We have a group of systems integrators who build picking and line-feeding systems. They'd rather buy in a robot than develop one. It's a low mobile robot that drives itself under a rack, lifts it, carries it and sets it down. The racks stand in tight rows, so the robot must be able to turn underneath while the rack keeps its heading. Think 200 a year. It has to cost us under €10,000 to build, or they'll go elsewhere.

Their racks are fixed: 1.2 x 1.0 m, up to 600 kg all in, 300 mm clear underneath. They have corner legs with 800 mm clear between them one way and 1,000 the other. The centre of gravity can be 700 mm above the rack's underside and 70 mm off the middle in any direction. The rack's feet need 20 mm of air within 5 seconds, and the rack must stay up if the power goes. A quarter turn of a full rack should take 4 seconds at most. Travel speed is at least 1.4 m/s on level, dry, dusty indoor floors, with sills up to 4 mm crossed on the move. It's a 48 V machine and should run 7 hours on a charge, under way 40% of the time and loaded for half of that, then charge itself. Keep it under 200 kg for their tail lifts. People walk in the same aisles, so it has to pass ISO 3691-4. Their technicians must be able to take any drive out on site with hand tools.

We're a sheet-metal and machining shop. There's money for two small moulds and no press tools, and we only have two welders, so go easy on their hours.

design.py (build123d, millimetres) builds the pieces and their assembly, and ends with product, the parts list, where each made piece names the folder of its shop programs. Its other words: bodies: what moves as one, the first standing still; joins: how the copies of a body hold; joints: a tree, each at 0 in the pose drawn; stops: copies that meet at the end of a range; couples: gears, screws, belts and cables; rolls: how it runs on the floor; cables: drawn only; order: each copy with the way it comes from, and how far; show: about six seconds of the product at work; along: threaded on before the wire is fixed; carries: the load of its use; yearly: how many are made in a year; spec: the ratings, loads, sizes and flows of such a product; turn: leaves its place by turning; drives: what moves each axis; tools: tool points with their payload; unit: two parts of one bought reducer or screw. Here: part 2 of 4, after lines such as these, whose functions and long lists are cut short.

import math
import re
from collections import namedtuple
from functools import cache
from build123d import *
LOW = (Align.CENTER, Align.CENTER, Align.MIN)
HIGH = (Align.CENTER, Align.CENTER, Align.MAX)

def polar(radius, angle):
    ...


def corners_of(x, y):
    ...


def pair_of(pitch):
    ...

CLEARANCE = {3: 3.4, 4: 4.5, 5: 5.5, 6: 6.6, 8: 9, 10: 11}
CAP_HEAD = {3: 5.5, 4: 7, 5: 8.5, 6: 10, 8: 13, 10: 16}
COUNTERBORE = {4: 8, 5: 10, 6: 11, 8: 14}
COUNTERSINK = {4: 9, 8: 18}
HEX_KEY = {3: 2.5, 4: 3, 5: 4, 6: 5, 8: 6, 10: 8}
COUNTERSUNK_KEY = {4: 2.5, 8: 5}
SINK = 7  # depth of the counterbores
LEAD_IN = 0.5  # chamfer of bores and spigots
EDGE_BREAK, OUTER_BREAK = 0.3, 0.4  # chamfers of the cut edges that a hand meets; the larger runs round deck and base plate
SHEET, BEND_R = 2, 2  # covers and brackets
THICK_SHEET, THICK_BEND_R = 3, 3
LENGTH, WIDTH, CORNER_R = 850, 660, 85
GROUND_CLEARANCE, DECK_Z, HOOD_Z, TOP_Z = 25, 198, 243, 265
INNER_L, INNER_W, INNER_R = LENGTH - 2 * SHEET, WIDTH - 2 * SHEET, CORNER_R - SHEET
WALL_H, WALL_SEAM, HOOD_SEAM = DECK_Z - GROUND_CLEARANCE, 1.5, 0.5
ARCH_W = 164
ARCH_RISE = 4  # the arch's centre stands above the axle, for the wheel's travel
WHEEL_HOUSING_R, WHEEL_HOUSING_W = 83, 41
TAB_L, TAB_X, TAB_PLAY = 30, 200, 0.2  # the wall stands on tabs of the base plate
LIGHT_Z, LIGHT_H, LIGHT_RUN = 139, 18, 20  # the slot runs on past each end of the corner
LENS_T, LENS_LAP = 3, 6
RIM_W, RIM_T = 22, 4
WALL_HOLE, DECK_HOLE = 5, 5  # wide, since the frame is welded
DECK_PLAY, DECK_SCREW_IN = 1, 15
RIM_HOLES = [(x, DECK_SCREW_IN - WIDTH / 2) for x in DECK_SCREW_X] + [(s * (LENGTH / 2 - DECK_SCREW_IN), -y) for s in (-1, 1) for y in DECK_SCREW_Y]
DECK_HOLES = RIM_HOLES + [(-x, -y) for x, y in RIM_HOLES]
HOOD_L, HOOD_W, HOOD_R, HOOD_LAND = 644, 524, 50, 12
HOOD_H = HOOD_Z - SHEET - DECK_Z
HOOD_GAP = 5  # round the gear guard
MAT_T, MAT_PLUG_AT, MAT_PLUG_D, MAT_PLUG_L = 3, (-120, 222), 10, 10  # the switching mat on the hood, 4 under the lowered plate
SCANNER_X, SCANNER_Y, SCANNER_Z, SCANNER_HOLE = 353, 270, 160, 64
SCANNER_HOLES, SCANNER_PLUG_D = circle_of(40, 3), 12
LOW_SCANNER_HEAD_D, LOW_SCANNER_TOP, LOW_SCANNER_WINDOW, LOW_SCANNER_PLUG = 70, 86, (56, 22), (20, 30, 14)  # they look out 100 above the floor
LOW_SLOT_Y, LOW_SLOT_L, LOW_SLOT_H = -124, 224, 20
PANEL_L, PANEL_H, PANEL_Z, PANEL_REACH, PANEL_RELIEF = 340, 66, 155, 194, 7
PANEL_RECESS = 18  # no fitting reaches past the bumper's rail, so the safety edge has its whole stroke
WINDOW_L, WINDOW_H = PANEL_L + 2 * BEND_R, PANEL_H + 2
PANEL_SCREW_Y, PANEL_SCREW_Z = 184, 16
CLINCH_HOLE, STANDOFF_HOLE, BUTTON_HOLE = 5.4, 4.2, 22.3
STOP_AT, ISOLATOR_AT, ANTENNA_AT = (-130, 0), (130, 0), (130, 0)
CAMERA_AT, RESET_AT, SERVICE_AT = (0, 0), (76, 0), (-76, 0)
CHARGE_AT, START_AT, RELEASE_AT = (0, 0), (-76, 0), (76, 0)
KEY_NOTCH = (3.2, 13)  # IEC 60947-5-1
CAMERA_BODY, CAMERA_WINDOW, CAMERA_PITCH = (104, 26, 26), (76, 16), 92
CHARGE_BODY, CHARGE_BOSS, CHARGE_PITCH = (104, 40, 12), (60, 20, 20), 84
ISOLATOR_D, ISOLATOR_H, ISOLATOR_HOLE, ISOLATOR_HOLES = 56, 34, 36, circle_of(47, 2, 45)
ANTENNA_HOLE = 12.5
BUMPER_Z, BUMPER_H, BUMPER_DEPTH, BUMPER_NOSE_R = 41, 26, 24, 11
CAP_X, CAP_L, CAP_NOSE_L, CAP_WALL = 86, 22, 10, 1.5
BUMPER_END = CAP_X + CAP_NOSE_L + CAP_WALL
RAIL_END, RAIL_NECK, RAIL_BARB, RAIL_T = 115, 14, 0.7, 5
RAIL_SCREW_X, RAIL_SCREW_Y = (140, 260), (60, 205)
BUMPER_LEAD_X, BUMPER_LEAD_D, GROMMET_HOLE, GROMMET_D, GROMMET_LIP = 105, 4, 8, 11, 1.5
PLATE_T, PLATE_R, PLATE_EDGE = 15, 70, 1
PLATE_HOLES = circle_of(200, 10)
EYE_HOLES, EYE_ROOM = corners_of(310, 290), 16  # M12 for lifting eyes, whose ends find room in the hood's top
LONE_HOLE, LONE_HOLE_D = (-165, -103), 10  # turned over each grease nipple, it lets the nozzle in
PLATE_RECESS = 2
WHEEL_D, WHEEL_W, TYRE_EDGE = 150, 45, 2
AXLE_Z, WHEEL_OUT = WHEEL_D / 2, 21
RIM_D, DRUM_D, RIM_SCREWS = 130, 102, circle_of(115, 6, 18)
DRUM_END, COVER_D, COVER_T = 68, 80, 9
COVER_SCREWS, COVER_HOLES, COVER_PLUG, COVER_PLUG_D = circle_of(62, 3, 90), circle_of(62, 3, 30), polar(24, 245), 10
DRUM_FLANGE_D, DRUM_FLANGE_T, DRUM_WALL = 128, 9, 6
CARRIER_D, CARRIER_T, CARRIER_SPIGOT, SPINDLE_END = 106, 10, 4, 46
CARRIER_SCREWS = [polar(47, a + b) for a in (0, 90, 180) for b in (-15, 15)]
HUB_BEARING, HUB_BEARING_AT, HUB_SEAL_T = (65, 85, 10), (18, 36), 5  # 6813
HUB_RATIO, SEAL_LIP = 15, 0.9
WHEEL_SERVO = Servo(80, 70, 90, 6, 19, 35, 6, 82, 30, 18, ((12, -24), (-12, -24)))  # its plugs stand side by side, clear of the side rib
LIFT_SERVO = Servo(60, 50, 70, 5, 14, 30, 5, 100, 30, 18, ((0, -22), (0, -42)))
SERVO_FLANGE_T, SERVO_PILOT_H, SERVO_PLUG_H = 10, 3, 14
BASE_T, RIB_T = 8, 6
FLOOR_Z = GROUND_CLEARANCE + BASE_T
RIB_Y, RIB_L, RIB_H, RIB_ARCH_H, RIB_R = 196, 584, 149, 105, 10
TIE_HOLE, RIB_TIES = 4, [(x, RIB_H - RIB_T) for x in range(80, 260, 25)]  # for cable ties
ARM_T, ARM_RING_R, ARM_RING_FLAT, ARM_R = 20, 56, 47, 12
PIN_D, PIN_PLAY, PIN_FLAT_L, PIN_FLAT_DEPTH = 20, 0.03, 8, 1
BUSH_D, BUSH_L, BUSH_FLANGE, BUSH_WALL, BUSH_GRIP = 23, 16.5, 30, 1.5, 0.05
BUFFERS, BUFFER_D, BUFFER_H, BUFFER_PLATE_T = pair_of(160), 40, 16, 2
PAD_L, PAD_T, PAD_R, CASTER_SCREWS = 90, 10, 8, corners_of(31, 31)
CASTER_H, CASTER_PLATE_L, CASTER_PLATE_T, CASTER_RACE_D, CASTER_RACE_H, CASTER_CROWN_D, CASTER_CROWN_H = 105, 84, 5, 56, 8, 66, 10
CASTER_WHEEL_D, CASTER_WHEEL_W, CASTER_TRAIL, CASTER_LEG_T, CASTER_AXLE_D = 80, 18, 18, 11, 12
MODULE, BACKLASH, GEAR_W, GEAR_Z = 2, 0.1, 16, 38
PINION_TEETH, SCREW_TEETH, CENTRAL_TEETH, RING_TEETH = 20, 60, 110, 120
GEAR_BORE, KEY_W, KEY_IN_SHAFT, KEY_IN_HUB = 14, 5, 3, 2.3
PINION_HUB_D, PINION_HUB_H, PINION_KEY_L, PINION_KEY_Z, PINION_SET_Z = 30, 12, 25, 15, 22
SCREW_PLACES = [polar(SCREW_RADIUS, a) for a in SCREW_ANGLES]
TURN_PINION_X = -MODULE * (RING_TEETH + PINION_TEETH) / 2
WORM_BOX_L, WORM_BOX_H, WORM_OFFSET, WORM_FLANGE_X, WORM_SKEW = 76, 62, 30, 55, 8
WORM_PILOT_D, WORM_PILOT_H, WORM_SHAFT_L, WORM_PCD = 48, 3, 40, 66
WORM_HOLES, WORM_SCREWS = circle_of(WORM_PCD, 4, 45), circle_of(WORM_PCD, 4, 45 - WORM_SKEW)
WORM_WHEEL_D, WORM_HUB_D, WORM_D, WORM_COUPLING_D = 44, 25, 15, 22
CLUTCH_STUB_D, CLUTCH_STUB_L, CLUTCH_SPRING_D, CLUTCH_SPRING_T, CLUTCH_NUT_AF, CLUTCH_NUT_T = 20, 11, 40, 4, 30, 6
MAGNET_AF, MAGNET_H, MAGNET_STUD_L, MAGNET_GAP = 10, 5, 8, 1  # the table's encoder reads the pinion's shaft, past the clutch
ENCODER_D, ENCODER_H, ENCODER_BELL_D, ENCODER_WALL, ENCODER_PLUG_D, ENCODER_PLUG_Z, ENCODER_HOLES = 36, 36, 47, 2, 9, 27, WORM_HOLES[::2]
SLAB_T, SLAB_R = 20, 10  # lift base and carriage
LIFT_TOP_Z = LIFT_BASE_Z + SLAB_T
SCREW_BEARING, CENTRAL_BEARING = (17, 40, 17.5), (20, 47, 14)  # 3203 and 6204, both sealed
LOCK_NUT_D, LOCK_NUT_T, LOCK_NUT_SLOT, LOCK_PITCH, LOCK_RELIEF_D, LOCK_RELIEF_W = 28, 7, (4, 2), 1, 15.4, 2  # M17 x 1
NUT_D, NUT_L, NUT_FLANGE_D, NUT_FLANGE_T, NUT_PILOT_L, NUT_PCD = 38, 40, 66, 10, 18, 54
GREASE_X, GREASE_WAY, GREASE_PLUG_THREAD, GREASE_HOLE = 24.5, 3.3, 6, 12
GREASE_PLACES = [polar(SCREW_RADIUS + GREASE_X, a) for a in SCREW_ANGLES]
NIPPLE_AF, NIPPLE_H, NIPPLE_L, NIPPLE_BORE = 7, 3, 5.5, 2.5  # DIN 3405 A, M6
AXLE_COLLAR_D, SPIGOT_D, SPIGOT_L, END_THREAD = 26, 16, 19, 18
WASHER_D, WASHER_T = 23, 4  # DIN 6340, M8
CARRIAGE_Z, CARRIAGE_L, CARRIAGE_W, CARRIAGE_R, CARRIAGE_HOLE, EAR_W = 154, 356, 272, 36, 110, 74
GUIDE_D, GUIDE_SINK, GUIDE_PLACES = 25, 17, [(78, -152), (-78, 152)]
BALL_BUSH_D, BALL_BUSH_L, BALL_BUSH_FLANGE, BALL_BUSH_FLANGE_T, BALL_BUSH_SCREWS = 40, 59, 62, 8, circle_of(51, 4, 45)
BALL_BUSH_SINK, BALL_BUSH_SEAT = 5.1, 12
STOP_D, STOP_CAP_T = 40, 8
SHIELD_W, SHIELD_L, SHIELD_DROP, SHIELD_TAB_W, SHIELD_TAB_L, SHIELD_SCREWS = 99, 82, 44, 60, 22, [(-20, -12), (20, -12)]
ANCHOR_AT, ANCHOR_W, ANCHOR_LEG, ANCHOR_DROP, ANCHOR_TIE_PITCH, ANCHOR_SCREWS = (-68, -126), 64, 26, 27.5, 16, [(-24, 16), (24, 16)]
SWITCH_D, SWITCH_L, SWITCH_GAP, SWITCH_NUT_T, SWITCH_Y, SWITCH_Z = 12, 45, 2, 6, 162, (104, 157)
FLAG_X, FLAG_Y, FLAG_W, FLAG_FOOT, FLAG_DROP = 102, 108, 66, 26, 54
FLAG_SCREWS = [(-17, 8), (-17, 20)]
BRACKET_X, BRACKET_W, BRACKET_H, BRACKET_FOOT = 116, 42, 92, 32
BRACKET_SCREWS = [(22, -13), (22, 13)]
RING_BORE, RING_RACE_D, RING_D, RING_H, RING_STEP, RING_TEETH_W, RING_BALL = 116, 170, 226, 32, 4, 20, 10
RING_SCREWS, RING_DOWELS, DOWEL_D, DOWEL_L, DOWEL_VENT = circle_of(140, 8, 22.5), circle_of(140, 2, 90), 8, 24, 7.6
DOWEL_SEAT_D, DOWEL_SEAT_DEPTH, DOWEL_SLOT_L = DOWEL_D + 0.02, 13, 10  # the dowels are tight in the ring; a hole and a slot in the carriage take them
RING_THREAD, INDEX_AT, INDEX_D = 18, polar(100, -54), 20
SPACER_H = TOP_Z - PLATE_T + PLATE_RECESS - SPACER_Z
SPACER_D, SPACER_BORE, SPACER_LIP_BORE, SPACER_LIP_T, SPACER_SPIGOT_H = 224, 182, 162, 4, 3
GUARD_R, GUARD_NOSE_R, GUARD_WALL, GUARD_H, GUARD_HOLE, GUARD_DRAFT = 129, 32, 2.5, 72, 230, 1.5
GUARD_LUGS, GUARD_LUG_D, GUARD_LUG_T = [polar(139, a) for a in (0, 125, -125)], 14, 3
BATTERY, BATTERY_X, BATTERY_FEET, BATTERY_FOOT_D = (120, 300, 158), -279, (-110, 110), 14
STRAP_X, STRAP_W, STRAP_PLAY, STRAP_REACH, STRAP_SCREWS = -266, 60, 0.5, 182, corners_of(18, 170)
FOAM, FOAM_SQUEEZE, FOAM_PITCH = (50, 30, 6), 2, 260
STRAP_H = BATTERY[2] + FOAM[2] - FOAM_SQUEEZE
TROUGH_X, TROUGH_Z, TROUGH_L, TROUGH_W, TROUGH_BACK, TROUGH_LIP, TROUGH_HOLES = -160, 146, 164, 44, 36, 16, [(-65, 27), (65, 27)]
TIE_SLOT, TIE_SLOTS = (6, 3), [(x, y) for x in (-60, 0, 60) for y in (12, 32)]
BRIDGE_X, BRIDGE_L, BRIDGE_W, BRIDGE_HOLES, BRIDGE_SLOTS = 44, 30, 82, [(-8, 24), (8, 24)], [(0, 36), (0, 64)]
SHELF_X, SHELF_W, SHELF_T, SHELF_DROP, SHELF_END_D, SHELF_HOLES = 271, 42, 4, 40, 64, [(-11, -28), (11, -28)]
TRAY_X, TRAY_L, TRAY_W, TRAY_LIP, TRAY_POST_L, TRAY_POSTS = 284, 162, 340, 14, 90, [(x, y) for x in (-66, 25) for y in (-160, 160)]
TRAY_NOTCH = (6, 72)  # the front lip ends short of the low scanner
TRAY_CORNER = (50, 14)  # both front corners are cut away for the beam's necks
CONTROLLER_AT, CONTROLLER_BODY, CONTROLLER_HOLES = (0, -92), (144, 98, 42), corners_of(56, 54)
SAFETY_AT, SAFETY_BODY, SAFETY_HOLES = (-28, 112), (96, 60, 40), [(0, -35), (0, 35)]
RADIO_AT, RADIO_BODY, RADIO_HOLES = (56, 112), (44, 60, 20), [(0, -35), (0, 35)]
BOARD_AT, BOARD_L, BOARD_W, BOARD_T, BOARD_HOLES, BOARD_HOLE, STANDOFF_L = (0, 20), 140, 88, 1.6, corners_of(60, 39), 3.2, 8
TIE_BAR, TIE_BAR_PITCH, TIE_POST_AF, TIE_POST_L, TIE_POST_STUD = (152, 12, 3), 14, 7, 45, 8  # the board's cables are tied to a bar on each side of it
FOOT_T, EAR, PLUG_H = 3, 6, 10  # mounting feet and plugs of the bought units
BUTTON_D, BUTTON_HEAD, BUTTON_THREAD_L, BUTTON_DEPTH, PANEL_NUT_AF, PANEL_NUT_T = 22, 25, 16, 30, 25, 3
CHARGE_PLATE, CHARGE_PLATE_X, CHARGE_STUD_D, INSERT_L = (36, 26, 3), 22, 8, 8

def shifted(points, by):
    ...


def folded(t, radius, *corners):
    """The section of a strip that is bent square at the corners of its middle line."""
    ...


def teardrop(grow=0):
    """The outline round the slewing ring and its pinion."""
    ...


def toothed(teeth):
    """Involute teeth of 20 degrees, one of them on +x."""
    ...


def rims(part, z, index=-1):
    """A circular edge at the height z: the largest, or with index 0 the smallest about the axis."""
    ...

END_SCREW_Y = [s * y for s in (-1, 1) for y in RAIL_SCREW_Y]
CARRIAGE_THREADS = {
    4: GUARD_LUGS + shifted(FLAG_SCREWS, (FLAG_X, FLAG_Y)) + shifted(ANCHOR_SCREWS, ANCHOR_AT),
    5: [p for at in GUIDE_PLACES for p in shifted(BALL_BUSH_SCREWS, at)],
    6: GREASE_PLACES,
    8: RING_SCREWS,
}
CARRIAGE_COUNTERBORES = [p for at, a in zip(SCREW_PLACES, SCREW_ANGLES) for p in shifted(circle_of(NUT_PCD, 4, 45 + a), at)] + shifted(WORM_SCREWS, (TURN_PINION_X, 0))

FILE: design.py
def make_stop_cap():
    with BuildPart() as cap:
        Cylinder(STOP_D / 2, STOP_CAP_T, align=LOW)
        chamfer(rims(cap, STOP_CAP_T), LEAD_IN)
        with Locations((0, 0, STOP_CAP_T)):
            CounterSinkHole(CLEARANCE[8] / 2, COUNTERSINK[8] / 2, counter_sink_angle=90)
    return cap.part


def dowel_slot():
    """It points at the other dowel, and so takes up the scatter of their distance."""
    with BuildSketch() as slot:
        with Locations(RING_DOWELS[1]):
            SlotOverall(DOWEL_SLOT_L, DOWEL_SEAT_D, rotation=90)
    return slot.sketch


def make_carriage():
    with BuildPart() as carriage:
        with BuildSketch() as outline:
            RectangleRounded(CARRIAGE_L, CARRIAGE_W, CARRIAGE_R)
            for x, y in GUIDE_PLACES:
                with Locations((x, y / 2)):
                    SlotCenterToCenter(abs(y), EAR_W, rotation=90)
            fillet([v for v in outline.vertices() if abs(abs(v.Y) - CARRIAGE_W / 2) < 1e-6 and abs(v.X) < CARRIAGE_L / 2 - CARRIAGE_R - 1], SLAB_R)
            Circle(CARRIAGE_HOLE / 2, mode=Mode.SUBTRACT)
        extrude(amount=SLAB_T)
        for d, places in ((NUT_D, SCREW_PLACES), (WORM_PILOT_D, [(TURN_PINION_X, 0)])):
            with Locations(*[(x, y, SLAB_T) for x, y in places]):
                CounterSinkHole(d / 2, d / 2 + LEAD_IN, counter_sink_angle=90)
        with Locations(*[(x, y, SLAB_T) for x, y in GUIDE_PLACES]):
            CounterBoreHole(BALL_BUSH_D / 2, BALL_BUSH_FLANGE / 2 + LEAD_IN, BALL_BUSH_SEAT)
        with Locations((*RING_DOWELS[0], SLAB_T)):
            CounterSinkHole(DOWEL_SEAT_D / 2, DOWEL_SEAT_D / 2 + LEAD_IN, DOWEL_SEAT_DEPTH, 90)
        with BuildSketch(Plane.XY.offset(SLAB_T)):
            add(dowel_slot())
        extrude(amount=-DOWEL_SEAT_DEPTH, mode=Mode.SUBTRACT)
        chamfer(carriage.edges(Select.LAST).group_by(Axis.Z)[-1], LEAD_IN)
        with Locations(*RING_DOWELS):
            Hole(DOWEL_VENT / 2)  # the step keeps the dowel from falling through
        with Locations(*[(x, y, SLAB_T) for x, y in CARRIAGE_COUNTERBORES]):
            CounterBoreHole(CLEARANCE[6] / 2, COUNTERBORE[6] / 2, SINK)
        with Locations(INDEX_AT):
            Hole(SWITCH_D / 2)  # M12 x 1
        for d, places in CARRIAGE_THREADS.items():
            with Locations(*places):
                Hole(d / 2)
    return carriage.part


def make_gear_shield():
    """Walls the gears off from the opening under a drive motor; drawn from the top edge of the lift base's notch."""
    x, y = (SHIELD_W - SHEET) / 2, BEND_R + SHEET / 2
    with BuildPart() as shield:
        with BuildSketch(Plane.XY.offset(-SHIELD_DROP)):
            add(folded(SHEET, BEND_R, (-x, SHIELD_L), (-x, y), (x, y), (x, SHIELD_L)))
        extrude(amount=SHIELD_DROP - 3 * BEND_R)
        with BuildSketch(Plane.YZ):
            add(folded(SHEET, BEND_R, (y, -SHIELD_DROP), (y, SHEET / 2), (-SHIELD_TAB_L, SHEET / 2)))
        extrude(amount=SHIELD_TAB_W / 2, both=True)
        with Locations(*SHIELD_SCREWS):
            Hole(CLEARANCE[4] / 2)
    return shield.part


def make_cable_anchor():
    """The carriage's four cables are tied to its toe; one holds each end of their loops."""
    top, toe = -SHEET / 2, SHEET / 2 - ANCHOR_DROP
    with BuildPart() as anchor:
        with BuildSketch(Plane.YZ):
            add(folded(SHEET, BEND_R, (ANCHOR_LEG, top), (0, top), (0, toe), (-ANCHOR_LEG, toe)))
        extrude(amount=ANCHOR_W / 2, both=True)
        with Locations(*ANCHOR_SCREWS):
            Hole(CLEARANCE[4] / 2)
        with Locations((0, -ANCHOR_TIE_PITCH)):
            with GridLocations(ANCHOR_TIE_PITCH, 0, 4, 1):
                Hole(TIE_HOLE / 2)
    return anchor.part


def make_switch_bracket():
    t = THICK_SHEET
    with BuildPart() as bracket:
        with BuildSketch(Plane.XZ):
            add(folded(t, THICK_BEND_R, (BRACKET_FOOT, t / 2), (t / 2, t / 2), (t / 2, BRACKET_H)))
        extrude(amount=BRACKET_W / 2, both=True)
        with Locations(*BRACKET_SCREWS):
            Hole(CLEARANCE[5] / 2)
        with Locations(*[Plane.YZ * Pos(0, z - LIFT_TOP_Z) for z in SWITCH_Z]):
            Hole(SWITCH_D / 2 + 0.25)
    return bracket.part


def make_switch_flag():
    with BuildPart() as flag:
        with BuildSketch(Plane.XZ):
            add(folded(SHEET, BEND_R, (-FLAG_FOOT, -SHEET / 2), (-SHEET / 2, -SHEET / 2), (-SHEET / 2, -FLAG_DROP)))
        extrude(amount=-FLAG_W)
        with Locations(*FLAG_SCREWS):
            Hole(CLEARANCE[4] / 2)
    return flag.part


# Turntable


def make_turntable_spacer():
    with BuildPart() as spacer:
        Cylinder(SPACER_D / 2, SPACER_H, align=LOW)
        Cylinder(RING_RACE_D / 2 + 0.4, SPACER_SPIGOT_H, align=HIGH)
        Hole(SPACER_LIP_BORE / 2)
        with Locations((0, 0, SPACER_H)):
            Hole(SPACER_BORE / 2, SPACER_H - SPACER_LIP_T)
        chamfer([rims(spacer, SPACER_H), rims(spacer, -SPACER_SPIGOT_H)], LEAD_IN)
        with Locations(*PLATE_HOLES):
            Hole(CLEARANCE[6] / 2)
    return spacer.part


def make_top_plate():
    with BuildPart() as plate:
        with BuildSketch():
            RectangleRounded(LENGTH, WIDTH, PLATE_R)
        extrude(amount=PLATE_T)
        chamfer(plate.edges().group_by(Axis.Z)[0] + plate.edges().group_by(Axis.Z)[-1], PLATE_EDGE)
        Hole(SPACER_D / 2 + 0.1, PLATE_RECESS)  # centres it on the spacer
        with Locations(*[(x, y, PLATE_T) for x, y in PLATE_HOLES]):
            CounterBoreHole(CLEARANCE[6] / 2, COUNTERBORE[6] / 2, SINK)
        with Locations(*EYE_HOLES):
            Hole(12 / 2)
        with Locations(LONE_HOLE):
            Hole(LONE_HOLE_D / 2)
    return plate.part


def guard_form(inset):
    """The guard's outside, or its inside."""
    with BuildPart() as form:
        extrude(teardrop(-inset), amount=GUARD_H - inset, dir=(0, 0, 1), taper=GUARD_DRAFT)
        fillet(form.edges().group_by(Axis.Z)[-1], 1.5 * GUARD_WALL - inset)
    return form.part


def guard_outside():
    with BuildPart() as outside:
        add(guard_form(0))
        with BuildSketch():
            for x, y in GUARD_LUGS:
                SlotCenterPoint((x / 2, y / 2), (x, y), GUARD_LUG_D)
        extrude(amount=GUARD_LUG_T)
    return outside.part


def make_gear_guard():
    with BuildPart() as guard:
        add(guard_outside())
        add(guard_form(GUARD_WALL), mode=Mode.SUBTRACT)
        Hole(GUARD_HOLE / 2)
        with Locations(*GUARD_LUGS):
            Hole(CLEARANCE[4] / 2)
    return guard.part


# Wall, deck and hood


def wall_sheet():
    """The wall's half with its edges as they are cut."""
    side, end = Plane.XZ.offset(WIDTH / 2), Plane.YZ
    with BuildPart() as wall:
        with BuildSketch():
            x, y = (LENGTH - SHEET) / 2, (WIDTH - SHEET) / 2
            add(folded(SHEET, INNER_R, (-x, -WALL_SEAM / 2), (-x, -y), (x, -y), (x, -WALL_SEAM / 2)))
        extrude(amount=WALL_H)
        with BuildSketch(side):
            SlotCenterToCenter(2 * (AXLE_Z + ARCH_RISE - GROUND_CLEARANCE), ARCH_W, rotation=90)
            with Locations(*pair_of(2 * TAB_X)):
                Rectangle(TAB_L + 2 * TAB_PLAY, 2 * BASE_T)
            with Locations(*[(s * x, BUMPER_Z - GROUND_CLEARANCE) for s in (-1, 1) for x in RAIL_SCREW_X]):
                Circle(WALL_HOLE / 2)
            with Locations((BUMPER_LEAD_X, BUMPER_Z - GROUND_CLEARANCE)):
                Circle(GROMMET_HOLE / 2)
        extrude(amount=-SHEET, mode=Mode.SUBTRACT)
        with Locations(*[(s * LENGTH / 2, -WIDTH / 2, LIGHT_Z - GROUND_CLEARANCE) for s in (-1, 1)]):
            Box(2 * (CORNER_R + LIGHT_RUN), 2 * (CORNER_R + LIGHT_RUN), LIGHT_H, mode=Mode.SUBTRACT)
        with BuildSketch(end):
            Rectangle(2 * (TAB_L + TAB_PLAY), 2 * BASE_T)
            with Locations((0, PANEL_Z - GROUND_CLEARANCE)):
                RectangleRounded(WINDOW_L, WINDOW_H, BEND_R)
                with Locations((-PANEL_SCREW_Y, -PANEL_SCREW_Z), (-PANEL_SCREW_Y, PANEL_SCREW_Z)):
                    Circle(CLINCH_HOLE / 2)
            with Locations(*[(-y, BUMPER_Z - GROUND_CLEARANCE) for y in RAIL_SCREW_Y]):
                Circle(WALL_HOLE / 2)
        extrude(amount=LENGTH, both=True, mode=Mode.SUBTRACT)
        with BuildSketch(end):  # for the low scanner
            with Locations((LOW_SLOT_Y, BASE_T + LOW_SCANNER_WINDOW[0] + LOW_SCANNER_WINDOW[1] / 2)):
                RectangleRounded(LOW_SLOT_L, LOW_SLOT_H, BEND_R)
        extrude(amount=LENGTH, mode=Mode.SUBTRACT)
    return wall.part


def make_wall_half():
    """The right half; the left one is the same piece turned round."""
    with BuildPart() as wall:
        add(wall_sheet())
        cut_faces = [face for face in wall.faces() if face.area < SHEET * face.outer_wire().length]
        outlines = {edge for face in cut_faces for edge in face.edges() if not edge.is_closed and not math.isclose(edge.length, SHEET)}
        chamfer(outlines, EDGE_BREAK)  # brushed by hand in the flat; the holes stay sharp for the clinch nuts
    return wall.part


def make_wheel_housing():
    """Keeps the tread's spray off the electrics; drawn about the arch's centre."""
    leg, width = AXLE_Z + ARCH_RISE - FLOOR_Z - LEAD_IN, 2 * WHEEL_HOUSING_R
    with BuildPart() as housing:
        with BuildSketch():
            with Locations((0, -leg)):
                SlotCenterToCenter(2 * leg, width + 2 * SHEET, rotation=90)
                SlotCenterToCenter(2 * leg, width, rotation=90, mode=Mode.SUBTRACT)
                Rectangle(2 * width, 2 * width, align=(Align.CENTER, Align.MAX), mode=Mode.SUBTRACT)
        extrude(amount=WHEEL_HOUSING_W)
    return housing.part


def make_rim_flange():
    with BuildPart() as flange:
        with BuildSketch():
            x, y = (INNER_L - RIM_W) / 2, (INNER_W - RIM_W) / 2
            add(folded(RIM_W, INNER_R - RIM_W, (-x, -WALL_SEAM / 2), (-x, -y), (x, -y), (x, -WALL_SEAM / 2)))
        extrude(amount=RIM_T)
        with Locations(*RIM_HOLES):
            Hole(4 / 2)
    return flange.part


def round_corner(t, outer_r, run, height):
    """A strip that follows the inside of a corner, drawn about the corner's centre."""
    r = outer_r - t / 2
    with BuildPart() as strip:
        with BuildSketch():
            add(folded(t, outer_r - t, (-run, r), (r, r), (r, -run)))
        extrude(amount=height / 2, both=True)
    return strip.part


def make_light_lens():
    return round_corner(LENS_T, INNER_R, LIGHT_RUN + LENS_LAP, LIGHT_H + 2 * LENS_LAP)


def make_deck():
    with BuildPart() as deck:
        with BuildSketch():
            RectangleRounded(INNER_L - 2 * DECK_PLAY, INNER_W - 2 * DECK_PLAY, INNER_R - DECK_PLAY)
            RectangleRounded(HOOD_L - 2 * HOOD_LAND, HOOD_W - 2 * HOOD_LAND, HOOD_R - HOOD_LAND, mode=Mode.SUBTRACT)
            with Locations((SCANNER_X, SCANNER_Y), (-SCANNER_X, -SCANNER_Y)):
                Circle(SCANNER_HOLE / 2, mode=Mode.SUBTRACT)
            with Locations(*DECK_HOLES):
                Circle(DECK_HOLE / 2, mode=Mode.SUBTRACT)
        extrude(amount=SHEET)
    return deck.part


def make_hood_band():
    with BuildPart() as band:
        with BuildSketch():
            RectangleRounded(HOOD_L, HOOD_W, HOOD_R)
            RectangleRounded(HOOD_L - 2 * SHEET, HOOD_W - 2 * SHEET, HOOD_R - SHEET, mode=Mode.SUBTRACT)
            Rectangle(HOOD_L, HOOD_SEAM, align=(Align.MAX, Align.CENTER), mode=Mode.SUBTRACT)  # welded seam
        extrude(amount=HOOD_H)
    return band.part


def hood_outline():
    """It reaches over the deck and the corner scanners, so that the mat lies wherever the plate comes down."""
    with BuildSketch() as outline:
        RectangleRounded(INNER_L - 2 * DECK_PLAY, INNER_W - 2 * DECK_PLAY, INNER_R - DECK_PLAY)
        add(teardrop(HOOD_GAP), mode=Mode.SUBTRACT)
        for d, places in ((GREASE_HOLE, GREASE_PLACES + DECK_HOLES), (EYE_ROOM, EYE_HOLES)):
            with Locations(*places):
                Circle(d / 2, mode=Mode.SUBTRACT)
    return outline.sketch


def make_hood_top():
    with BuildPart() as top:
        extrude(hood_outline(), amount=SHEET, dir=(0, 0, 1))
        with Locations(MAT_PLUG_AT):
            Hole(MAT_PLUG_D / 2 + 2 * LEAD_IN)
    return top.part


def end_panel():
    """A pan that hangs in the wall's window by two flanges; drawn from the face of its floor."""
    x, y, floor, brim = (PANEL_L - SHEET) / 2, (PANEL_H - SHEET) / 2, -SHEET / 2, PANEL_RECESS - SHEET / 2
    with BuildPart() as pan:
        with BuildSketch(Plane.XZ):
            add(folded(SHEET, BEND_R, (-PANEL_REACH, brim), (-x, brim), (-x, floor), (x, floor), (x, brim), (PANEL_REACH, brim)))
        extrude(amount=PANEL_H / 2 - PANEL_RELIEF, both=True)
        with BuildSketch(Plane.YZ):
            add(folded(SHEET, BEND_R, (-y, PANEL_RECESS - SHEET), (-y, floor), (y, floor), (y, PANEL_RECESS - SHEET)))
        extrude(amount=PANEL_L / 2 - PANEL_RELIEF, both=True)
        with Locations(*corners_of(PANEL_SCREW_Y, PANEL_SCREW_Z)):
            Hole(CLEARANCE[4] / 2)
        with Locations(STOP_AT):
            Hole(BUTTON_HOLE / 2)
    return pan.part


def make_front_panel():
    with BuildPart() as panel:
        add(end_panel())
        with BuildSketch():
            with Locations(RESET_AT, SERVICE_AT):
                Circle(BUTTON_HOLE / 2)
            with Locations(ANTENNA_AT):
                Circle(ANTENNA_HOLE / 2)
            with Locations(CAMERA_AT):
                SlotOverall(*CAMERA_WINDOW)
                with GridLocations(CAMERA_PITCH, 0, 2, 1):
                    Circle(CLEARANCE[4] / 2)
        extrude(amount=-SHEET, mode=Mode.SUBTRACT)
    return panel.part


def make_rear_panel():
    with BuildPart() as panel:
        add(end_panel())
        with BuildSketch():
            with Locations(START_AT, RELEASE_AT):
                Circle(BUTTON_HOLE / 2)
            with Locations(RELEASE_AT):
                Rectangle(*KEY_NOTCH, align=(Align.CENTER, Align.MIN))
            with Locations(ISOLATOR_AT):
                Circle(ISOLATOR_HOLE / 2)
                with Locations(*ISOLATOR_HOLES):
                    Circle(CLEARANCE[4] / 2)
            with Locations(CHARGE_AT):
                RectangleRounded(CHARGE_BOSS[0] + 1, CHARGE_BOSS[1] + 1, BEND_R)
                with GridLocations(CHARGE_PITCH, 0, 2, 1):
                    Circle(CLEARANCE[4] / 2)
        extrude(amount=-SHEET, mode=Mode.SUBTRACT)
    return panel.part


# Bumpers

RAIL_HALF = [(0, RAIL_NECK / 2), (RAIL_T / 2, RAIL_NECK / 2), (RAIL_T / 2, RAIL_NECK / 2 + RAIL_BARB), (RAIL_T, RAIL_NECK / 2 - RAIL_BARB)]
RAIL_SECTION = [(u, -v) for u, v in RAIL_HALF] + RAIL_HALF[::-1]
RAIL_SCREWS = [Plane((x, s * (WIDTH / 2 + RAIL_T), 0), z_dir=(0, s, 0)) for s in (-1, 1) for x in RAIL_SCREW_X] + [Plane((LENGTH / 2 + RAIL_T, y, 0), z_dir=(1, 0, 0)) for y in END_SCREW_Y]


def bumper_section(grow=0):
    """Its x points away from the wall."""
    with BuildSketch() as section:
        Rectangle(BUMPER_DEPTH + grow, BUMPER_H + 2 * grow, align=(Align.MIN, Align.CENTER))
        fillet(section.vertices().group_by(Axis.X)[-1], BUMPER_NOSE_R + grow)
    return section.sketch


def round_the_end(start):
    """The wall's outside from one wheel round the front to the other, and the plane across its start."""
    with BuildLine() as path:
        FilletPolyline((start, -WIDTH / 2), (LENGTH / 2, -WIDTH / 2), (LENGTH / 2, WIDTH / 2), (start, WIDTH / 2), radius=CORNER_R)
    return path.wire(), Plane((start, -WIDTH / 2, 0), (0, -1, 0), (-1, 0, 0))


def make_bumper_rail():
    path, across = round_the_end(RAIL_END)
    with BuildPart() as rail:
        with BuildSketch(across):
            Polygon(*RAIL_SECTION, align=None)
        sweep(path=path)
        with Locations(*RAIL_SCREWS):
            CounterSinkHole(CLEARANCE[4] / 2, COUNTERSINK[4] / 2, RAIL_T, 90)
    return rail.part


def make_bumper_cap():
    """A nose that is flush with the rubber, and a collar over the rubber's end, open toward +z."""
    with BuildPart() as cap:
        extrude(bumper_section(), amount=CAP_NOSE_L, dir=(0, 0, 1))
        with BuildSketch(Plane.XY.offset(CAP_NOSE_L)):
            add(bumper_section(CAP_WALL))
        extrude(amount=CAP_L - CAP_NOSE_L)
        for start, grow in ((CAP_WALL, -CAP_WALL), (BUMPER_END - CAP_X, 0)):
            with BuildSketch(Plane.XY.offset(start)):
                add(bumper_section(grow))
            extrude(amount=CAP_L, mode=Mode.SUBTRACT)
    return cap.part


# Brackets for the electrics

TRAY_NUTS = shifted(CONTROLLER_HOLES, CONTROLLER_AT) + shifted(SAFETY_HOLES, SAFETY_AT) + shifted(RADIO_HOLES, RADIO_AT)
TIE_POSTS = shifted(CONTROLLER_HOLES[:2], CONTROLLER_AT) + shifted(SAFETY_HOLES[:1], SAFETY_AT) + shifted(RADIO_HOLES[:1], RADIO_AT)
UNIT_SCREWS, TIE_BARS_AT = [p for p in TRAY_NUTS if p not in TIE_POSTS], [(0, y) for _, y in TIE_POSTS[::2]]
SHELF_END = (SCANNER_X - SHELF_X, SCANNER_Y - RIB_Y - RIB_T)


def shelf_outline():
    """The scanner bracket's level part, from the end of its bend."""
    root = 2 * SHELF_T
    slant = math.degrees(math.atan2(SHELF_END[1], SHELF_END[0]))
    cheeks = shifted([polar(SHELF_END_D / 2, slant - 90), polar(SHELF_END_D / 2, slant + 90)], SHELF_END)
    with BuildSketch() as shelf:
        Polygon((-SHELF_W / 2, root), (SHELF_W / 2, root), (SHELF_W / 2, 3 * root), *cheeks, (-SHELF_W / 2, SHELF_W), align=None)
        with Locations(SHELF_END):
            Circle(SHELF_END_D / 2)
            with Locations(*SCANNER_HOLES):
                Circle(CLEARANCE[4] / 2, mode=Mode.SUBTRACT)
    return shelf.sketch


def make_scanner_bracket():
    t = SHELF_T
    with BuildPart() as bracket:
        with BuildSketch(Plane.YZ):
            add(folded(t, t, (t / 2, -SHELF_DROP), (t / 2, -t / 2), (4 * t, -t / 2)))
        extrude(amount=SHELF_W / 2, both=True)
        extrude(shelf_outline(), amount=t, dir=(0, 0, -1))
        with Locations(*[Plane.XZ * Pos(*p) for p in SHELF_HOLES]):
            Hole(5 / 2)  # screwed from inside the rib, since the rocker passes outside
    return bracket.part


def channel(t, length, width, holes, slots):
    with BuildPart() as way:
        with BuildSketch(Plane.YZ):
            add(folded(t, t, (t / 2, TROUGH_BACK), (t / 2, t / 2), (width - t / 2, t / 2), (width - t / 2, TROUGH_LIP)))
        extrude(amount=length / 2, both=True)
        with Locations(*[Plane.XZ * Pos(*p) for p in holes]):
            Hole(CLEARANCE[4] / 2)
        with BuildSketch():
            with Locations(*slots):
                SlotOverall(*TIE_SLOT)  # for cable ties
        extrude(amount=t, mode=Mode.SUBTRACT)
    return way.part


def make_cable_trough():
    return channel(SHEET, TROUGH_L, TROUGH_W, TROUGH_HOLES, TIE_SLOTS)


def make_cable_bridge():
    """Keeps the harness off the rocker and the turning hub."""
    return channel(THICK_SHEET, BRIDGE_L, BRIDGE_W, BRIDGE_HOLES, BRIDGE_SLOTS)

def make_battery_strap():
    y, top = BATTERY[1] / 2 + STRAP_PLAY + BEND_R + SHEET / 2, STRAP_H + SHEET / 2
    with BuildPart() as strap:
        with BuildSketch(Plane.YZ):
            add(folded(SHEET, BEND_R, (-STRAP_REACH, SHEET / 2), (-y, SHEET / 2), (-y, top), (y, top), (y, SHEET / 2), (STRAP_REACH, SHEET / 2)))
        extrude(amount=STRAP_W / 2, both=True)
        with Locations(*STRAP_SCREWS):
            Hole(CLEARANCE[5] / 2)
    return strap.part


def make_electronics_tray():
    x = (TRAY_L - SHEET) / 2
    with BuildPart() as tray:
        with BuildSketch(Plane.XZ):
            add(folded(SHEET, BEND_R, (-x, -TRAY_LIP), (-x, -SHEET / 2), (x, -SHEET / 2), (x, -TRAY_LIP)))
        extrude(amount=TRAY_W / 2, both=True)
        with Locations((TRAY_L / 2, -TRAY_W / 2)):
            Box(*TRAY_NOTCH, TRAY_LIP, align=(Align.MAX, Align.MIN, Align.MAX), mode=Mode.SUBTRACT)
        with Locations(*[(TRAY_L / 2, s * (TRAY_W - TRAY_CORNER[1]) / 2) for s in (-1, 1)]):
            Box(*TRAY_CORNER, TRAY_LIP, align=(Align.MAX, Align.CENTER, Align.MAX), mode=Mode.SUBTRACT)
        for d, places in ((CLEARANCE[6], TRAY_POSTS), (STANDOFF_HOLE, shifted(BOARD_HOLES, BOARD_AT)), (CLINCH_HOLE, TRAY_NUTS)):
            with Locations(*places):
                Hole(d / 2)
    return tray.part


def make_tie_bar():
    """Two of its holes take the screws, the others cable ties."""
    with BuildPart() as bar:
        with BuildSketch():
            SlotOverall(*TIE_BAR[:2])
            with GridLocations(TIE_BAR_PITCH, 0, TIE_BAR[0] // TIE_BAR_PITCH + 1, 1):
                Circle(CLEARANCE[4] / 2, mode=Mode.SUBTRACT)
        extrude(amount=TIE_BAR[2])
    return bar.part


def make_interface_board():
    with BuildPart() as board:
        Box(BOARD_L, BOARD_W, BOARD_T, align=LOW)
        with Locations(*BOARD_HOLES):
            Hole(BOARD_HOLE / 2)
    return board.part


# Bought: fasteners and bearings


def socket(size):
    return RegularPolygon(size / 2, 6, major_radius=False)


@cache
def make_cap_screw(d, length):
    with BuildPart() as screw:
        Cylinder(CAP_HEAD[d] / 2, d, align=LOW)
        Cylinder(d / 2, length, align=HIGH)
        chamfer([rims(screw, d), rims(screw, -length)], d / 10)
        with BuildSketch(Plane.XY.offset(d)):
            socket(HEX_KEY[d])
        extrude(amount=-0.55 * d, mode=Mode.SUBTRACT)
    return screw.part


@cache
def make_button_screw(length):
    """ISO 7380, M4."""
    with BuildPart() as screw:
        with BuildSketch(Plane.XZ):
            with BuildLine():
                Polyline((1.55, 2.2), (0, 2.2), (0, -length), (1.6, -length), (2, 0.4 - length), (2, 0), (3.8, 0), (3.8, 0.3))
                RadiusArc((3.8, 0.3), (1.55, 2.2), -4.2)
            make_face()
        revolve(axis=Axis.Z)
        with BuildSketch(Plane.XY.offset(2.2)):
            socket(2.5)
        extrude(amount=-1.3, mode=Mode.SUBTRACT)
    return screw.part


@cache
def make_countersunk_screw(d, length):
    with BuildPart() as screw:
        Cylinder(d / 2, length, align=HIGH)
        chamfer(rims(screw, -length), d / 10)
        Cone(d / 2, 1.12 * d, 0.62 * d, align=HIGH)
        with BuildSketch():
            socket(COUNTERSUNK_KEY[d])
        extrude(amount=-0.4 * d, mode=Mode.SUBTRACT)
    return screw.part


def make_set_screw(d, length):
    with BuildPart() as screw:
        Cylinder(d / 2, length, align=HIGH)
        chamfer(rims(screw, -length), d / 10)
        with BuildSketch():
            socket(d / 2)
        extrude(amount=-d / 2, mode=Mode.SUBTRACT)
    return screw.part


def tube(bore, outside, height, z=0):
    with BuildPart() as ring:
        with Locations((0, 0, z)):
            Cylinder(outside / 2, height, align=LOW)
        Hole(bore / 2)
    return ring.part


def hexagon_nut(d, across, height):
    with BuildPart() as nut:
        with BuildSketch():
            socket(across)
        extrude(amount=height)
        Hole(d / 2)
    return nut.part


def make_switch_nut():
    return hexagon_nut(SWITCH_D, 18, SWITCH_NUT_T)


def make_panel_nut():
    return hexagon_nut(BUTTON_D, PANEL_NUT_AF, PANEL_NUT_T)


def make_heavy_washer():
    return tube(8.4, WASHER_D, WASHER_T)


def make_clinch_nut():
    with BuildPart() as nut:
        Cylinder(7.9 / 2, 2, align=LOW)
        Cylinder(CLINCH_HOLE / 2, 0.9, align=HIGH)
        Hole(4 / 2)
    return nut.part


def make_board_standoff():
    return tube(3, STANDOFF_HOLE, STANDOFF_L)


def hexagon_post(d, across, length, stud, depth):
    with BuildPart() as post:
        with BuildSketch():
            socket(across)
        extrude(amount=length)
        Cylinder(d / 2, stud, align=HIGH)
        with Locations((0, 0, length)):
            Hole(d / 2, depth)
    return post.part


def make_tray_post():
    return hexagon_post(6, 10, TRAY_POST_L, BASE_T, END_THREAD)


def make_tie_post():
    return hexagon_post(4, TIE_POST_AF, TIE_POST_L, TIE_POST_STUD, INSERT_L)


def make_dowel(d, length):
    with BuildPart() as dowel:
        Cylinder(d / 2, length, align=LOW)
        chamfer(dowel.edges().filter_by(GeomType.CIRCLE), d / 10)
    return dowel.part


def make_lock_nut():
    with BuildPart() as nut:
        Cylinder(LOCK_NUT_D / 2, LOCK_NUT_T, align=HIGH)
        Hole(SCREW_BEARING[0] / 2)
        with PolarLocations(LOCK_NUT_D / 2, 4):
            Box(2 * LOCK_NUT_SLOT[1], LOCK_NUT_SLOT[0], LOCK_NUT_T, align=HIGH, mode=Mode.SUBTRACT)
    return nut.part


def make_grease_nipple():
    with BuildPart() as nipple:
        with BuildSketch():
            socket(NIPPLE_AF)
        extrude(amount=NIPPLE_H)
        Cylinder(6 / 2, NIPPLE_L, align=HIGH)
        with Locations((0, 0, NIPPLE_H)):
            CounterSinkHole(NIPPLE_BORE / 2, NIPPLE_BORE, counter_sink_angle=120)
    return nipple.part


def make_key(length):
    with BuildPart() as key:
        with BuildSketch():
            SlotOverall(length, KEY_W)
        extrude(amount=KEY_W)
    return key.part


def make_circlip(size):
    r = size.groove / 2
    with BuildPart() as clip:
        with BuildSketch():
            with Locations((0, 0.2 * size.back)):
                Circle(r + 0.8 * size.back)
            with Locations((0, -r)):
                Rectangle(3 * size.lug, 2 * size.lug)
            Circle(r + size.lug, mode=Mode.INTERSECT)
            Circle(r, mode=Mode.SUBTRACT)
            Rectangle(size.lug, 2 * r, align=(Align.CENTER, Align.MAX), mode=Mode.SUBTRACT)
            with Locations((-size.lug, -r - size.lug / 4), (size.lug, -r - size.lug / 4)):
                Circle(size.lug / 4, mode=Mode.SUBTRACT)
        extrude(amount=size.t)
    return clip.part


def make_pivot_bush():
    with BuildPart() as bush:
        Cylinder((BUSH_D + BUSH_GRIP) / 2, BUSH_L - BUSH_WALL, align=HIGH)
        chamfer(rims(bush, BUSH_WALL - BUSH_L), LEAD_IN)
        Cylinder(BUSH_FLANGE / 2, BUSH_WALL, align=LOW)
        Hole(PIN_D / 2)
    return bush.part


def make_buffer():
    with BuildPart() as buffer:
        with Locations((0, 0, BUFFER_H)):
            Cylinder(BUFFER_D / 2, BUFFER_H - BUFFER_PLATE_T, align=HIGH)
    return buffer.part


def make_buffer_stud():
    with BuildPart() as stud:
        Cylinder(BUFFER_D / 2, BUFFER_PLATE_T, align=LOW)
        Cylinder(8 / 2, BASE_T, align=HIGH)
        chamfer(rims(stud, -BASE_T), LEAD_IN)
    return stud.part


def make_grommet():
    with BuildPart() as grommet:
        Cylinder(GROMMET_D / 2, SHEET + 2 * GROMMET_LIP)
        add(tube(GROMMET_HOLE, 2 * GROMMET_D, SHEET, -SHEET / 2), mode=Mode.SUBTRACT)
        Hole(BUMPER_LEAD_D / 2)
    return grommet.part


def make_battery_pad():
    """Drawn before the strap squeezes it."""
    with BuildPart() as pad:
        Box(*FOAM, align=HIGH)
    return pad.part


def split_of(bearing):
    return bearing[0] + 0.32 * (bearing[1] - bearing[0])


def make_inner_ring(bearing):
    return tube(bearing[0], split_of(bearing), bearing[2])


def make_outer_ring(bearing):
    """With its balls and seals."""
    with BuildPart() as ring:
        add(tube(split_of(bearing) + 0.1, bearing[1], bearing[2]))
        with Locations((0, 0, 0), (0, 0, bearing[2])):
            Hole((bearing[0] + bearing[1]) / 4 + 1.5, 0.3)
    return ring.part


def make_ball_bush():
    """Drawn from the seat of its flange."""
    seal_d, seal_in = 0.6 * BALL_BUSH_D + 0.4 * GUIDE_D, 0.03 * BALL_BUSH_D
    with BuildPart() as bush:
        Cylinder(BALL_BUSH_D / 2, BALL_BUSH_L - BALL_BUSH_FLANGE_T, align=LOW)
        chamfer(rims(bush, BALL_BUSH_L - BALL_BUSH_FLANGE_T), 0.02 * BALL_BUSH_D)
        Cylinder(BALL_BUSH_FLANGE / 2, BALL_BUSH_FLANGE_T, align=HIGH)
        with Locations((0, 0, -BALL_BUSH_FLANGE_T), (0, 0, BALL_BUSH_L - BALL_BUSH_FLANGE_T)):
            Hole(seal_d / 2, seal_in)
        Hole(GUIDE_D / 2 + 0.02)
        with Locations(*[Location((x, y, -BALL_BUSH_FLANGE_T), (180, 0, 0)) for x, y in BALL_BUSH_SCREWS]):
            CounterBoreHole(CLEARANCE[5] / 2, 9 / 2, BALL_BUSH_SINK, BALL_BUSH_FLANGE_T)
    return bush.part


# Bought: servo motors, drawn from the flange's face


def servo_section(servo):
    with BuildSketch() as section:
        Rectangle(servo.frame, servo.frame)
        across = servo.pcd - CAP_HEAD[servo.screw] - 2  # the corners give way to the screws
        Rectangle(across, across, rotation=45, mode=Mode.INTERSECT)
    return section.sketch


def servo_rotor(servo, play=0):
    with BuildPart() as rotor:
        Cylinder(servo.shaft / 2 + play, servo.stator + servo.brake + servo.encoder / 2 + play, align=HIGH)
        Cylinder(servo.shaft / 2 + play, servo.shaft_l, align=LOW)
        with Locations((0, 0, -servo.stator / 2)):
            Cylinder(servo.frame / 4 + 5 * play, servo.stator - 3 * SERVO_FLANGE_T + 2 * play)  # magnets
        if servo.brake:
            with Locations((0, 0, -servo.stator - servo.brake / 4)):
                Cylinder(servo.frame / 3 + 5 * play, 4 + 6 * play)  # brake disc
    return rotor.part


def keyed_bore(servo):
    """The seat of a motor's shaft and key."""
    with BuildPart() as bore:
        Cylinder(servo.shaft / 2, servo.shaft_l + 1, align=LOW)
        Box(servo.shaft / 2 + 0.4 * servo.key, servo.key, servo.shaft_l + 1, align=(Align.MIN, Align.CENTER, Align.MIN))
    return bore.part


def make_servo_case(servo):
    with BuildPart() as case:
        with BuildSketch():
            RectangleRounded(servo.frame, servo.frame, servo.screw)
        extrude(amount=-SERVO_FLANGE_T)
        extrude(servo_section(servo), amount=servo.stator, dir=(0, 0, -1))
        Cylinder(servo.pilot / 2 - 0.02, SERVO_PILOT_H, align=LOW)
        with PolarLocations(servo.pcd / 2, 4, 45):
            Hole(CLEARANCE[servo.screw] / 2)
        for (x, z), d in zip(servo.plugs, (16, 12)):  # power and brake; encoder
            with Locations(Plane((x, servo.frame / 2 + SERVO_PLUG_H, z), z_dir=(0, 1, 0))):
                Cylinder(d / 2, SERVO_PLUG_H + EAR, align=HIGH)
        add(servo_rotor(servo, 0.05), mode=Mode.SUBTRACT)
    return case.part


def make_servo_rotor(servo):
    with BuildPart() as rotor:
        add(servo_rotor(servo))
        with Locations((servo.shaft / 2, 0, servo.shaft_l)):
            Box(0.8 * servo.key, servo.key, 0.7 * servo.shaft_l, align=HIGH)  # the key comes in the shaft
    return rotor.part


def make_servo_brake(servo):
    with BuildPart() as brake:
        with BuildSketch(Plane.XY.offset(-servo.stator)):
            add(servo_section(servo))
        extrude(amount=-servo.brake)
        add(servo_rotor(servo, 0.05), mode=Mode.SUBTRACT)
    return brake.part


def make_servo_encoder(servo):
    with BuildPart() as encoder:
        with Locations((0, 0, -servo.stator - servo.brake)):
            Cylinder(servo.frame / 2 - 3, servo.encoder, align=HIGH)
        fillet(encoder.edges().sort_by(Axis.Z)[0], 3)
        add(servo_rotor(servo, 0.05), mode=Mode.SUBTRACT)
    return encoder.part


# Bought: hub reducer, drawn from the rocker's outer face

SUN_D, SUN_COUPLING_D, SUN_COUPLING_L, CARRIER_COLLAR_D = 14, 30, 20, 70
DRUM_START, DRUM_INSIDE = WHEEL_OUT - DRUM_FLANGE_T, DRUM_END - DRUM_WALL


def sun_shaft(play=0):
    with BuildPart() as sun:
        with Locations((0, 0, -CARRIER_SPIGOT)):
            Cylinder(SUN_COUPLING_D / 2 + play, SUN_COUPLING_L + CARRIER_SPIGOT + play, align=LOW)
        with Locations((0, 0, CARRIER_T)):
            Cylinder(SUN_COUPLING_D / 2 + 3 + play, CARRIER_T + 2 * play)
        Cylinder(SUN_D / 2 + play, DRUM_INSIDE - LEAD_IN, align=LOW)
    return sun.part


def hub_race(z):
    """The row of balls of a main bearing, drawn as a ridge on its inner ring."""
    return tube(split_of(HUB_BEARING) - 1, split_of(HUB_BEARING) + 6 + 2 * z, 5 + 2 * z, HUB_BEARING[2] / 4 - z)


def make_hub_carrier():
    with BuildPart() as carrier:
        Cylinder(WHEEL_SERVO.pilot / 2 - 0.02, CARRIER_SPIGOT, align=HIGH)
        Cylinder(CARRIER_D / 2, CARRIER_T, align=LOW)
        Cylinder(CARRIER_COLLAR_D / 2, HUB_BEARING_AT[0], align=LOW)
        Cylinder(HUB_BEARING[0] / 2, SPINDLE_END, align=LOW)
        with Locations((0, 0, SPINDLE_END)):
            Cylinder(CARRIER_COLLAR_D / 2, DRUM_INSIDE - SPINDLE_END - 2, align=LOW)  # planet cage
        with Locations(*CARRIER_SCREWS):
            Hole(6 / 2)
        add(sun_shaft(0.05), mode=Mode.SUBTRACT)
    return carrier.part


def make_hub_sun_shaft():
    with BuildPart() as sun:
        add(sun_shaft())
        add(Pos(0, 0, -ARM_T) * keyed_bore(WHEEL_SERVO), mode=Mode.SUBTRACT)
    return sun.part


def make_hub_drum():
    first, second = HUB_BEARING_AT
    with BuildPart() as drum:
        with Locations((0, 0, DRUM_START)):
            Cylinder(DRUM_FLANGE_D / 2, DRUM_FLANGE_T, align=LOW)
            Cylinder(DRUM_D / 2 - 0.02, DRUM_END - DRUM_START, align=LOW)
        chamfer(rims(drum, DRUM_END), 3 * LEAD_IN)
        Hole(HUB_BEARING[1] / 2, DRUM_INSIDE)
        add(tube(HUB_BEARING[1] - 5, HUB_BEARING[1] + 1, second - first - HUB_BEARING[2], first + HUB_BEARING[2]))
        with Locations(*RIM_SCREWS):
            Hole(5 / 2)
        with Locations(*COVER_SCREWS):
            Hole(4 / 2)
    return drum.part


def make_hub_cover():
    with BuildPart() as cover:
        Cylinder(COVER_D / 2, COVER_T, align=LOW)
        fillet(rims(cover, COVER_T), TYRE_EDGE)
        with Locations((0, 0, COVER_T)):
            with Locations(*COVER_SCREWS):
                CounterBoreHole(CLEARANCE[4] / 2, COUNTERBORE[4] / 2, 5)
            with Locations(*COVER_HOLES):
                Hole(3.3 / 2, 6)
            with Locations(COVER_PLUG):
                Hole(COVER_PLUG_D / 2, COVER_T / 2)
    return cover.part


def make_oil_plug():
    with BuildPart() as plug:
        Cylinder(COVER_PLUG_D / 2, COVER_T / 2, align=HIGH)
        with BuildSketch():
            socket(HEX_KEY[5])
        extrude(amount=-COVER_T / 4, mode=Mode.SUBTRACT)
    return plug.part


def make_hub_inner_ring():
    with BuildPart() as ring:
        add(make_inner_ring(HUB_BEARING))
        add(hub_race(0))
    return ring.part


def make_hub_outer_ring():
    with BuildPart() as ring:
        add(make_outer_ring(HUB_BEARING))
        add(hub_race(0.03), mode=Mode.SUBTRACT)
    return ring.part


def make_hub_seal():
    """Its lip is drawn as it stands free."""
    shaft_r, seat_r, wall = CARRIER_COLLAR_D / 2, HUB_BEARING[1] / 2, HUB_SEAL_T / 3
    with BuildPart() as seal:
        with BuildSketch(Plane.XZ):
            Polygon((shaft_r + wall, 0), (seat_r, 0), (seat_r, HUB_SEAL_T), (seat_r - wall, HUB_SEAL_T), (seat_r - wall, wall), (shaft_r + 2 * wall, wall),
                    (shaft_r + wall, HUB_SEAL_T), (shaft_r, HUB_SEAL_T), (shaft_r - SEAL_LIP, HUB_SEAL_T - wall), align=None)
        revolve(axis=Axis.Z)
    return seal.part


# Bought: worm reducers, drawn from the mounting face; side says where the worm lies


def worm_input(side):
    """The motor's place on the reducer."""
    return Plane((-WORM_FLANGE_X, side * WORM_OFFSET, WORM_BOX_H / 2), (0, 0, -side), (1, 0, 0))


def worm_output(play=0):
    with BuildPart() as output:
        with Locations((0, 0, -WORM_PILOT_H)):
            Cylinder(WORM_HUB_D / 2 + play, WORM_BOX_H - WORM_PILOT_H + play, align=LOW)
        with Locations((0, 0, WORM_BOX_H / 2)):
            Cylinder(WORM_WHEEL_D / 2 + 5 * play, GEAR_W + 2 * play)
    return output.part


def worm_shaft(play=0):
    """Drawn from the motor's face."""
    with BuildPart() as worm:
        with Locations((0, 0, SERVO_PILOT_H + 1 - 20 * play)):
            Cylinder(WORM_COUPLING_D / 2 + play, LIFT_SERVO.shaft_l + 21 * play, align=LOW)
            Cylinder(WORM_D / 2 + play, WORM_FLANGE_X + WORM_HUB_D + 21 * play, align=LOW)
        with Locations((0, 0, LIFT_SERVO.shaft_l / 2)):
            Cylinder(WORM_COUPLING_D / 2 + 2 + play, 6 + 2 * play)
    return worm.part


def make_worm_housing(side):
    inlet, servo = worm_input(side), LIFT_SERVO
    with BuildPart() as housing:
        with BuildSketch():
            RectangleRounded(WORM_BOX_L, WORM_BOX_L, SLAB_R)
        extrude(amount=WORM_BOX_H)
        Cylinder(WORM_PILOT_D / 2 - 0.02, WORM_PILOT_H, align=HIGH)
        with BuildSketch(inlet):
            RectangleRounded(servo.frame, servo.frame, servo.screw)
            with PolarLocations(servo.pcd / 2, 4, 45):
                Circle(servo.screw / 2, mode=Mode.SUBTRACT)
        extrude(amount=SERVO_FLANGE_T + 2)
        with Locations(inlet):
            Cylinder(servo.pilot / 2 - 2, WORM_FLANGE_X + WORM_BOX_L / 2 + 2, align=LOW)
            Cylinder(servo.pilot / 2, SERVO_PILOT_H + LEAD_IN, align=LOW, mode=Mode.SUBTRACT)
        with Locations(*WORM_HOLES):
            Hole(6 / 2, SERVO_FLANGE_T)
        add(worm_output(0.05), mode=Mode.SUBTRACT)
        add(inlet * worm_shaft(0.05), mode=Mode.SUBTRACT)
    return housing.part


def make_worm_output():
    with BuildPart() as output:
        add(worm_output())
        Cylinder(GEAR_BORE / 2 - 0.01, WORM_SHAFT_L, align=HIGH)
        chamfer(rims(output, -WORM_SHAFT_L), LEAD_IN)
        with BuildSketch(Plane.YZ.offset(GEAR_BORE / 2 - KEY_IN_SHAFT)):
            with Locations((0, PINION_KEY_Z - WORM_SHAFT_L)):
                SlotOverall(PINION_KEY_L, KEY_W, rotation=90)
        extrude(amount=KEY_W, mode=Mode.SUBTRACT)
    return output.part


def make_turn_housing():
    with BuildPart() as housing:
        add(make_worm_housing(-1))
        with Locations((0, 0, WORM_BOX_H)):
            Hole(CLUTCH_STUB_D / 2 + 0.05, SERVO_FLANGE_T)
            with Locations(*ENCODER_HOLES):
                Hole(6 / 2, SERVO_FLANGE_T)
    return housing.part


def make_turn_output():
    """A nut and disc springs clamp the worm wheel between friction faces on the shaft."""
    with BuildPart() as output:
        add(make_worm_output())
        Cylinder(CLUTCH_STUB_D / 2, WORM_BOX_H + CLUTCH_STUB_L, align=LOW)
        with Locations((0, 0, WORM_BOX_H + LEAD_IN)):
            Cylinder(CLUTCH_SPRING_D / 2, CLUTCH_SPRING_T, align=LOW)
        with BuildSketch(Plane.XY.offset(WORM_BOX_H + LEAD_IN + CLUTCH_SPRING_T)):
            socket(CLUTCH_NUT_AF)
        extrude(amount=CLUTCH_NUT_T)
        with Locations((0, 0, WORM_BOX_H + CLUTCH_STUB_L)):
            Hole(6 / 2, CLUTCH_STUB_L)
    return output.part


def make_encoder_magnet():
    with BuildPart() as magnet:
        with BuildSketch():
            socket(MAGNET_AF)
        extrude(amount=MAGNET_H)
        Cylinder(6 / 2, MAGNET_STUD_L, align=HIGH)
        chamfer(rims(magnet, -MAGNET_STUD_L), LEAD_IN)
    return magnet.part


def make_table_encoder():
    """Its bell stands over the clutch, on the reducer's second face."""
    room = CLUTCH_STUB_L + MAGNET_H + MAGNET_GAP
    with BuildPart() as encoder:
        with BuildSketch():
            SlotCenterPoint((0, 0), ENCODER_HOLES[0], CAP_HEAD[6] + 2 * ENCODER_WALL)
        extrude(amount=FOOT_T)
        Cylinder(ENCODER_BELL_D / 2, room + ENCODER_WALL, align=LOW)
        Cylinder(ENCODER_D / 2, ENCODER_H, align=LOW)
        with Locations(Plane((0, 0, ENCODER_PLUG_Z), z_dir=(-1, 0, 0))):
            Cylinder(ENCODER_PLUG_D / 2, ENCODER_D / 2 + EAR, align=LOW)
        Hole(ENCODER_BELL_D / 2 - ENCODER_WALL, room)
        with Locations(*ENCODER_HOLES):
            Hole(CLEARANCE[6] / 2)
    return encoder.part


def make_worm():
    with BuildPart() as worm:
        add(worm_shaft())
        add(keyed_bore(LIFT_SERVO), mode=Mode.SUBTRACT)
    return worm.part


# Bought: slewing ring and casters


def ring_balls(play=0):
    with BuildPart() as balls:
        with BuildSketch(Plane.XZ):
            with Locations((RING_RACE_D / 2, RING_H / 2)):
                RegularPolygon(RING_BALL / 2 + play, 4)
        revolve(axis=Axis.Z)
    return balls.part


def make_slewing_inner_ring():
    with BuildPart() as ring:
        add(tube(RING_BORE, RING_RACE_D - 1, RING_H - RING_STEP))
        add(ring_balls())
        with Locations(*[(x, y, RING_H - RING_STEP) for x, y in RING_SCREWS]):
            CounterBoreHole(CLEARANCE[8] / 2, COUNTERBORE[8] / 2, SINK + 2)
        with Locations(*RING_DOWELS):
            Hole(DOWEL_D / 2)  # H7
    return ring.part


def make_slewing_outer_ring():
    with BuildPart() as ring:
        extrude(Pos(0, 0, RING_STEP) * toothed(RING_TEETH), amount=RING_TEETH_W, dir=(0, 0, 1))
        with Locations((0, 0, RING_H)):
            Cylinder(RING_D / 2, RING_H - RING_STEP - RING_TEETH_W, align=HIGH)
            with Locations(*PLATE_HOLES):
                Hole(6 / 2, RING_THREAD)
        Hole(RING_RACE_D / 2 + 0.5)
        add(ring_balls(0.05), mode=Mode.SUBTRACT)
        with Locations(INDEX_AT):
            Hole(INDEX_D / 2, 3 * RING_STEP)  # ordered with this hole for the zero switch
    return ring.part


CROWN_TOP = -CASTER_PLATE_T - CASTER_RACE_H
CASTER_AXLE = Plane((-CASTER_TRAIL, 0, CASTER_WHEEL_D / 2 - CASTER_H), (1, 0, 0), (0, -1, 0))


def kingpin(play=0):
    with BuildPart() as pin:
        with Locations((0, 0, CROWN_TOP)):
            Cylinder(CASTER_RACE_D / 4 + play, CASTER_CROWN_H / 2, align=HIGH)
        with Locations((0, 0, CROWN_TOP - CASTER_CROWN_H / 2)):
            Cylinder(CASTER_RACE_D / 3 + play, 3 + 2 * play)
    return pin.part


def make_caster_plate():
    with BuildPart() as plate:
        with BuildSketch():
            RectangleRounded(CASTER_PLATE_L, CASTER_PLATE_L, PAD_R)
        extrude(amount=-CASTER_PLATE_T)
        Cylinder(CASTER_RACE_D / 2, -CROWN_TOP, align=HIGH)
        add(kingpin())
        with Locations(*CASTER_SCREWS):
            Hole(CLEARANCE[8] / 2)
    return plate.part


def make_caster_fork():
    axle, under = (CASTER_AXLE.origin.X, CASTER_AXLE.origin.Z), CROWN_TOP - CASTER_CROWN_H
    with BuildPart() as fork:
        with Locations((0, 0, CROWN_TOP)):
            Cylinder(CASTER_CROWN_D / 2, CASTER_CROWN_H, align=HIGH)
        with BuildSketch(Plane.XZ):
            Polygon((-CASTER_RACE_D / 2, under), (axle[0] - CASTER_AXLE_D, axle[1]), (axle[0] + CASTER_AXLE_D, axle[1]), (CASTER_RACE_D / 2, under), align=None)
            with Locations(axle):
                Circle(CASTER_AXLE_D + 2)
                Circle(CASTER_AXLE_D / 2 + 0.03, mode=Mode.SUBTRACT)
        extrude(amount=CASTER_LEG_T / 2, both=True)
        add(kingpin(0.05), mode=Mode.SUBTRACT)
    return fork.part


def make_caster_wheels():
    with BuildPart() as wheels:
        with Locations(*[(0, 0, s * (CASTER_LEG_T + CASTER_WHEEL_W + 0.4) / 2) for s in (-1, 1)]):
            Cylinder(CASTER_WHEEL_D / 2, CASTER_WHEEL_W)
        fillet(wheels.edges().filter_by(GeomType.CIRCLE), TYRE_EDGE)
        Cylinder(CASTER_AXLE_D / 2, CASTER_LEG_T + 2 * CASTER_WHEEL_W + 2)
    return wheels.part
